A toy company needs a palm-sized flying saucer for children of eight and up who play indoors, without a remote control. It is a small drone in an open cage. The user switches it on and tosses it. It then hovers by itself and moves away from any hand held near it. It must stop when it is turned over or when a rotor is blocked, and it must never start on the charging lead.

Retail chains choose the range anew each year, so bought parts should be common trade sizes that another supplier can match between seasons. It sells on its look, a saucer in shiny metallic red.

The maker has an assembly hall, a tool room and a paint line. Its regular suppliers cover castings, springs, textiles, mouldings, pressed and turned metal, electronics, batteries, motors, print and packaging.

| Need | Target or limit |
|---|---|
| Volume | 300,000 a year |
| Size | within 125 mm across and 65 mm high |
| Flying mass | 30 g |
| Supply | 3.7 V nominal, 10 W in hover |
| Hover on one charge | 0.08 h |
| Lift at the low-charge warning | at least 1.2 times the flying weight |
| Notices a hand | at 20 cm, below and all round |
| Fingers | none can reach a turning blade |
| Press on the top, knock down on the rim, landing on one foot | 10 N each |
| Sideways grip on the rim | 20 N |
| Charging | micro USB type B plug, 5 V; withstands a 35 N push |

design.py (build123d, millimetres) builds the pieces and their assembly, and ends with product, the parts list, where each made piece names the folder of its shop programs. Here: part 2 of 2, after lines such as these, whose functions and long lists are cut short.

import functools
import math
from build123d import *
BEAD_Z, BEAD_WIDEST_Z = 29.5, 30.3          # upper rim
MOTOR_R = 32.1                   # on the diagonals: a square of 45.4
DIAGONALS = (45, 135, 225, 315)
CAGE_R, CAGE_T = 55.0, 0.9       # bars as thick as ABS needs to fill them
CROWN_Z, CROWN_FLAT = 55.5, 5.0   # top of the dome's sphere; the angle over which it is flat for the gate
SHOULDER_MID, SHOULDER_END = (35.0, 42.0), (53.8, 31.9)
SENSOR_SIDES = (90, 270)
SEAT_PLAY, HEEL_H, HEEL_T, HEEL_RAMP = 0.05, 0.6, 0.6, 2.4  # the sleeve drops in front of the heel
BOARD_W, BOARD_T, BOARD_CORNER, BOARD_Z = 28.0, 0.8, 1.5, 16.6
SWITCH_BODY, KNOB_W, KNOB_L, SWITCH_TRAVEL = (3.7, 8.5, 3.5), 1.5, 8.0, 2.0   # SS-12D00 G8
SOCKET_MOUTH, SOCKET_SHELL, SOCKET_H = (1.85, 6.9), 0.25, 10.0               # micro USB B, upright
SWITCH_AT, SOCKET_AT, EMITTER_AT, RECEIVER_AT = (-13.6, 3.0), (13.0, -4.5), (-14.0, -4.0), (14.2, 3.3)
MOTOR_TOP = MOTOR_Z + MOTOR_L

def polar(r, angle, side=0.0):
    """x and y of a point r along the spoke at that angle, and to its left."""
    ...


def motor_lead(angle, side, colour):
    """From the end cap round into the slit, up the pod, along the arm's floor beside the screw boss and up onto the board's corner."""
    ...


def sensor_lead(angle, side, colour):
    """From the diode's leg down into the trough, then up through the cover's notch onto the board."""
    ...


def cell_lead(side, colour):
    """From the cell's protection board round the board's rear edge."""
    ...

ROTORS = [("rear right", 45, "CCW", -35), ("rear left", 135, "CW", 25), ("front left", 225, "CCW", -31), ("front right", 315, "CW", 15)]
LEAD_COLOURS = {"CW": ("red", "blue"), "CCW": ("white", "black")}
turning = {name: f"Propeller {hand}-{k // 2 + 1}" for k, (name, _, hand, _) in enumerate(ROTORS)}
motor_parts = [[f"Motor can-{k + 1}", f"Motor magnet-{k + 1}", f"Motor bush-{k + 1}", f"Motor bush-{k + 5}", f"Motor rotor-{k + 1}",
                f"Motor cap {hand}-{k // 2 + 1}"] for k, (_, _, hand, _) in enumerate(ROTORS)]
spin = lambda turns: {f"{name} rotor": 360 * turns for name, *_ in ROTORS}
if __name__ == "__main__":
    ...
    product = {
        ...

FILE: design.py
        "bodies": {
            "frame": ["Lower frame-1"],
            **{f"{name} rotor": [f"Motor rotor-{k + 1}", turning[name]] for k, (name, *_) in enumerate(ROTORS)},
            "knob": ["Switch knob-1"],
        },
        "joins": [
            # the ribs of the slit pods keep the cans from turning; ledge and collar keep them in
            *[[f"Motor can-{k + 1}", "Lower frame-1", "press"] for k in range(4)],
            *[[turning[name], f"Motor rotor-{k + 1}", "press"] for k, (name, *_) in enumerate(ROTORS)],
            # the pads stick to the cell only, which lies in its bay and lifts out with the board
            *[[f"Cell pad-{k}", "Cell-1", "glue"] for k in (1, 2, 3, 4)],
            *[[part, "Control board-1", "solder"] for part in ("Power switch-1", "Charge socket-1", "Infrared receiver-1", "Infrared diode-3")],
            *[[f"Sensor sleeve-{k}", f"Infrared diode-{k}", "press"] for k in (1, 2, 3)],
            # lip and heel stop a rim sleeve; a drop of black glue closes its back and tacks it down
            *[[f"Sensor sleeve-{k}", "Lower frame-1", "glue"] for k in (1, 2)],
        ],
        "joints": [
            *[{"name": f"{name} rotor", "type": "hinge", "on": "frame", "moves": f"{name} rotor", "at": [*polar(MOTOR_R, angle), MOTOR_TOP],
               "axis": [0, 0, 1 if hand == "CCW" else -1]} for name, angle, hand, _ in ROTORS],
            {"name": "power", "type": "slide", "on": "frame", "moves": "knob", "at": [*SWITCH_AT, BOARD_Z - SWITCH_BODY[2]], "axis": [0, 1, 0],
             "range": [0, SWITCH_TRAVEL], "holds_by": ["Power switch-1", "Switch knob-1"]},
        ],
        "stops": [{"joint": "power", "at": at, "between": ["Switch knob-1", "Power switch-1"]} for at in (0, SWITCH_TRAVEL)],
        # Worked out by blade elements for 36 g with leads and coat, 15% of the thrust lost in the cage,
        # and 0.15 ohm in cell, protection, leads, switch transistor and shunt:
        # Hover: 32000 rpm, 0.4 mN m, 0.91 A a motor at 74% duty; 2.76 A from the cell, 4.9 minutes.
        # Full:  fresh (4.1 V)       41000 rpm, 1.4 A a motor, 56 g, 1.6 times the weight
        #        half charge (3.8 V) 39000 rpm, 1.3 A a motor, 50 g, 1.4 times
        #        at the low-charge warning (3.6 V)                47 g, 1.3 times
        # Peak is the stall of one motor, which the controller ends within 0.1 s; it starts the four on a ramp.
        "drives": [{"joint": f"{name} rotor", "by": [f"Motor can-{k + 1}", f"Motor rotor-{k + 1}"], "rated": 0.0004, "peak": 0.002,
                    "speed": 41000 * 6, "brake": False} for k, (name, *_) in enumerate(ROTORS)],
        # Rails:   cell, 3.7 V, held to 5.7 A by the shunt's reading, through an SiS415DNT that the slide switch turns on;
        #          two AWG 26 leads at the board's rear edge. Four stalled motors would take 11 A, and trip the cell's protection.
        #          2.8 V 20 mA from an MIC5504, for the STM32F030, the MPU-6050 and the infrared receiver
        #          charge socket, 5 V 0.29 A, through an MCP73832 to the cell, ahead of the switch; the red lamp burns
        #          until the cell is full, and the cable's 5 V holds the SiS415DNT shut
        # Motors:  1.4 A each, 4 A stalled, on an AO3400A (5.7 A) with a flyback diode; two leads up the pod and along the arm to a corner
        # Sensors: three infrared diodes, 40 mA, each on a DMG1012T; the rim's two on leads in the spokes' troughs,
        #          the downward one and the receiver on their own legs. The receiver sees the lower half of a rim head's
        #          beam, on a hand up to about 15 cm away; the drone yaws as it flies, so that two heads sweep all round.
        #          A 5 milliohm shunt carries the cell's current: a blocked rotor adds 1.2 A or more to what the throttle should draw.
        # Stop:    no button, brake or encoder; the switch cuts all drives, and so does the firmware when the inertial sensor
        #          reads upside down or the shunt reads blocked. Watchdog and pull-downs stop them if it hangs.
        "cables": [
            *[motor_lead(angle, side, colour) for _, angle, hand, _ in ROTORS for side, colour in zip((1, -1), LEAD_COLOURS[hand])],
            *[sensor_lead(angle, side, "black") for angle in SENSOR_SIDES for side in (1, -1)],
            cell_lead(1, "red"), cell_lead(-1, "black"),
        ],
        # All leads are soldered to their marked lands on the bench, the cell's last, and the loom is tested there.
        # It goes into the frame as one unit: cell and board first, then motors and rim heads on their leads,
        # which are laid in their troughs and tacked with glue. It comes out the same way.
        "order": [
            {"put": ["Lower frame-1"]},
            {"group": "padded cell", "steps": [
                {"put": ["Cell-1"]},
                {"put": ["Cell pad-1", "Cell pad-2"], "from": [0, 0, -1], "travel": 10},
                {"put": ["Cell pad-3", "Cell pad-4"], "from": [0, 0, 1], "travel": 10}]},
            *[{"group": f"head {k}", "steps": [
                {"put": [f"Infrared diode-{k}"]},
                {"put": [f"Sensor sleeve-{k}"], "from": way, "travel": 12}]}
              for k, way in enumerate([*([*polar(1, angle), 0] for angle in SENSOR_SIDES), [0, 0, -1]], 1)],
            {"group": "electronics", "steps": [
                {"put": ["Control board-1"]},
                {"put": ["Power switch-1", "Switch knob-1"], "from": [0, 0, -1], "travel": 10},
                {"put": ["Charge socket-1", "Infrared receiver-1"], "from": [0, 0, -1], "travel": 10},
                {"put": ["@head 3"], "from": [0, 0, -1], "travel": 10},
                {"put": ["@padded cell"], "from": [0, 0, -1], "travel": 15}]},
            {"put": ["@electronics"], "from": [0, 0, 1], "travel": 25},
            *[{"put": parts, "from": [0, 0, 1], "travel": 25} for parts in motor_parts],
            *[{"put": [f"@head {k}"], "path": [[0, 0, HEEL_H / 2], [*polar(-4, angle), 0], [0, 0, 15]]} for k, angle in enumerate(SENSOR_SIDES, 1)],
            {"put": ["Hub cover-1"], "from": [0, 0, 1], "travel": 20},
            {"put": [f"Cover screw-{k}" for k in (1, 2, 3, 4)], "from": [0, 0, 1], "travel": 20},
            {"put": list(turning.values()), "from": [0, 0, 1], "travel": 10},
            {"put": ["Upper cage-1"], "from": [0, 0, 1], "travel": 15},
            {"put": [f"Rim screw-{k}" for k in (1, 2, 3, 4)], "from": [0, 0, -1], "travel": 30},
        ],
        "show": [
            {"move": {"power": SWITCH_TRAVEL}, "seconds": 0.6},
            {"light": True, "seconds": 0.4},
            {"move": spin(2), "seconds": 1.5},
            {"move": spin(14), "seconds": 3.5, "steady": True},
        ],
        # Loads: a press on the dome, a grip on the rim, a knock down on it at the side and in front, a landing on one foot, and the most that a micro USB plug pushes.
        "spec": {"size": [2 * CAGE_R, 2 * CAGE_R, CROWN_Z], "grams": 30, "volts": 3.7, "watts": 10, "run_hours": 0.08,
                 "loads": [{"on": "Upper cage-1", "newtons": 10, "way": [0, 0, -1], "at": [0, 0, CROWN_Z]},
                           {"on": "Upper cage-1", "newtons": 20, "way": [-1, 0, 0], "at": [CAGE_R, 0, BEAD_WIDEST_Z]},
                           *[{"on": "Upper cage-1", "newtons": 10, "way": [0, 0, -1], "at": [*polar(SHOULDER_END[0], angle), SHOULDER_END[1]]} for angle in (0, 270)],
                           {"on": "Lower frame-1", "newtons": 10, "way": [0, 0, 1], "at": [*polar(MOTOR_R, DIAGONALS[0]), 0]},
                           {"on": "Charge socket-1", "newtons": 35, "way": [0, 0, 1], "at": [*SOCKET_AT, BOARD_Z - SOCKET_H]}]},
    }
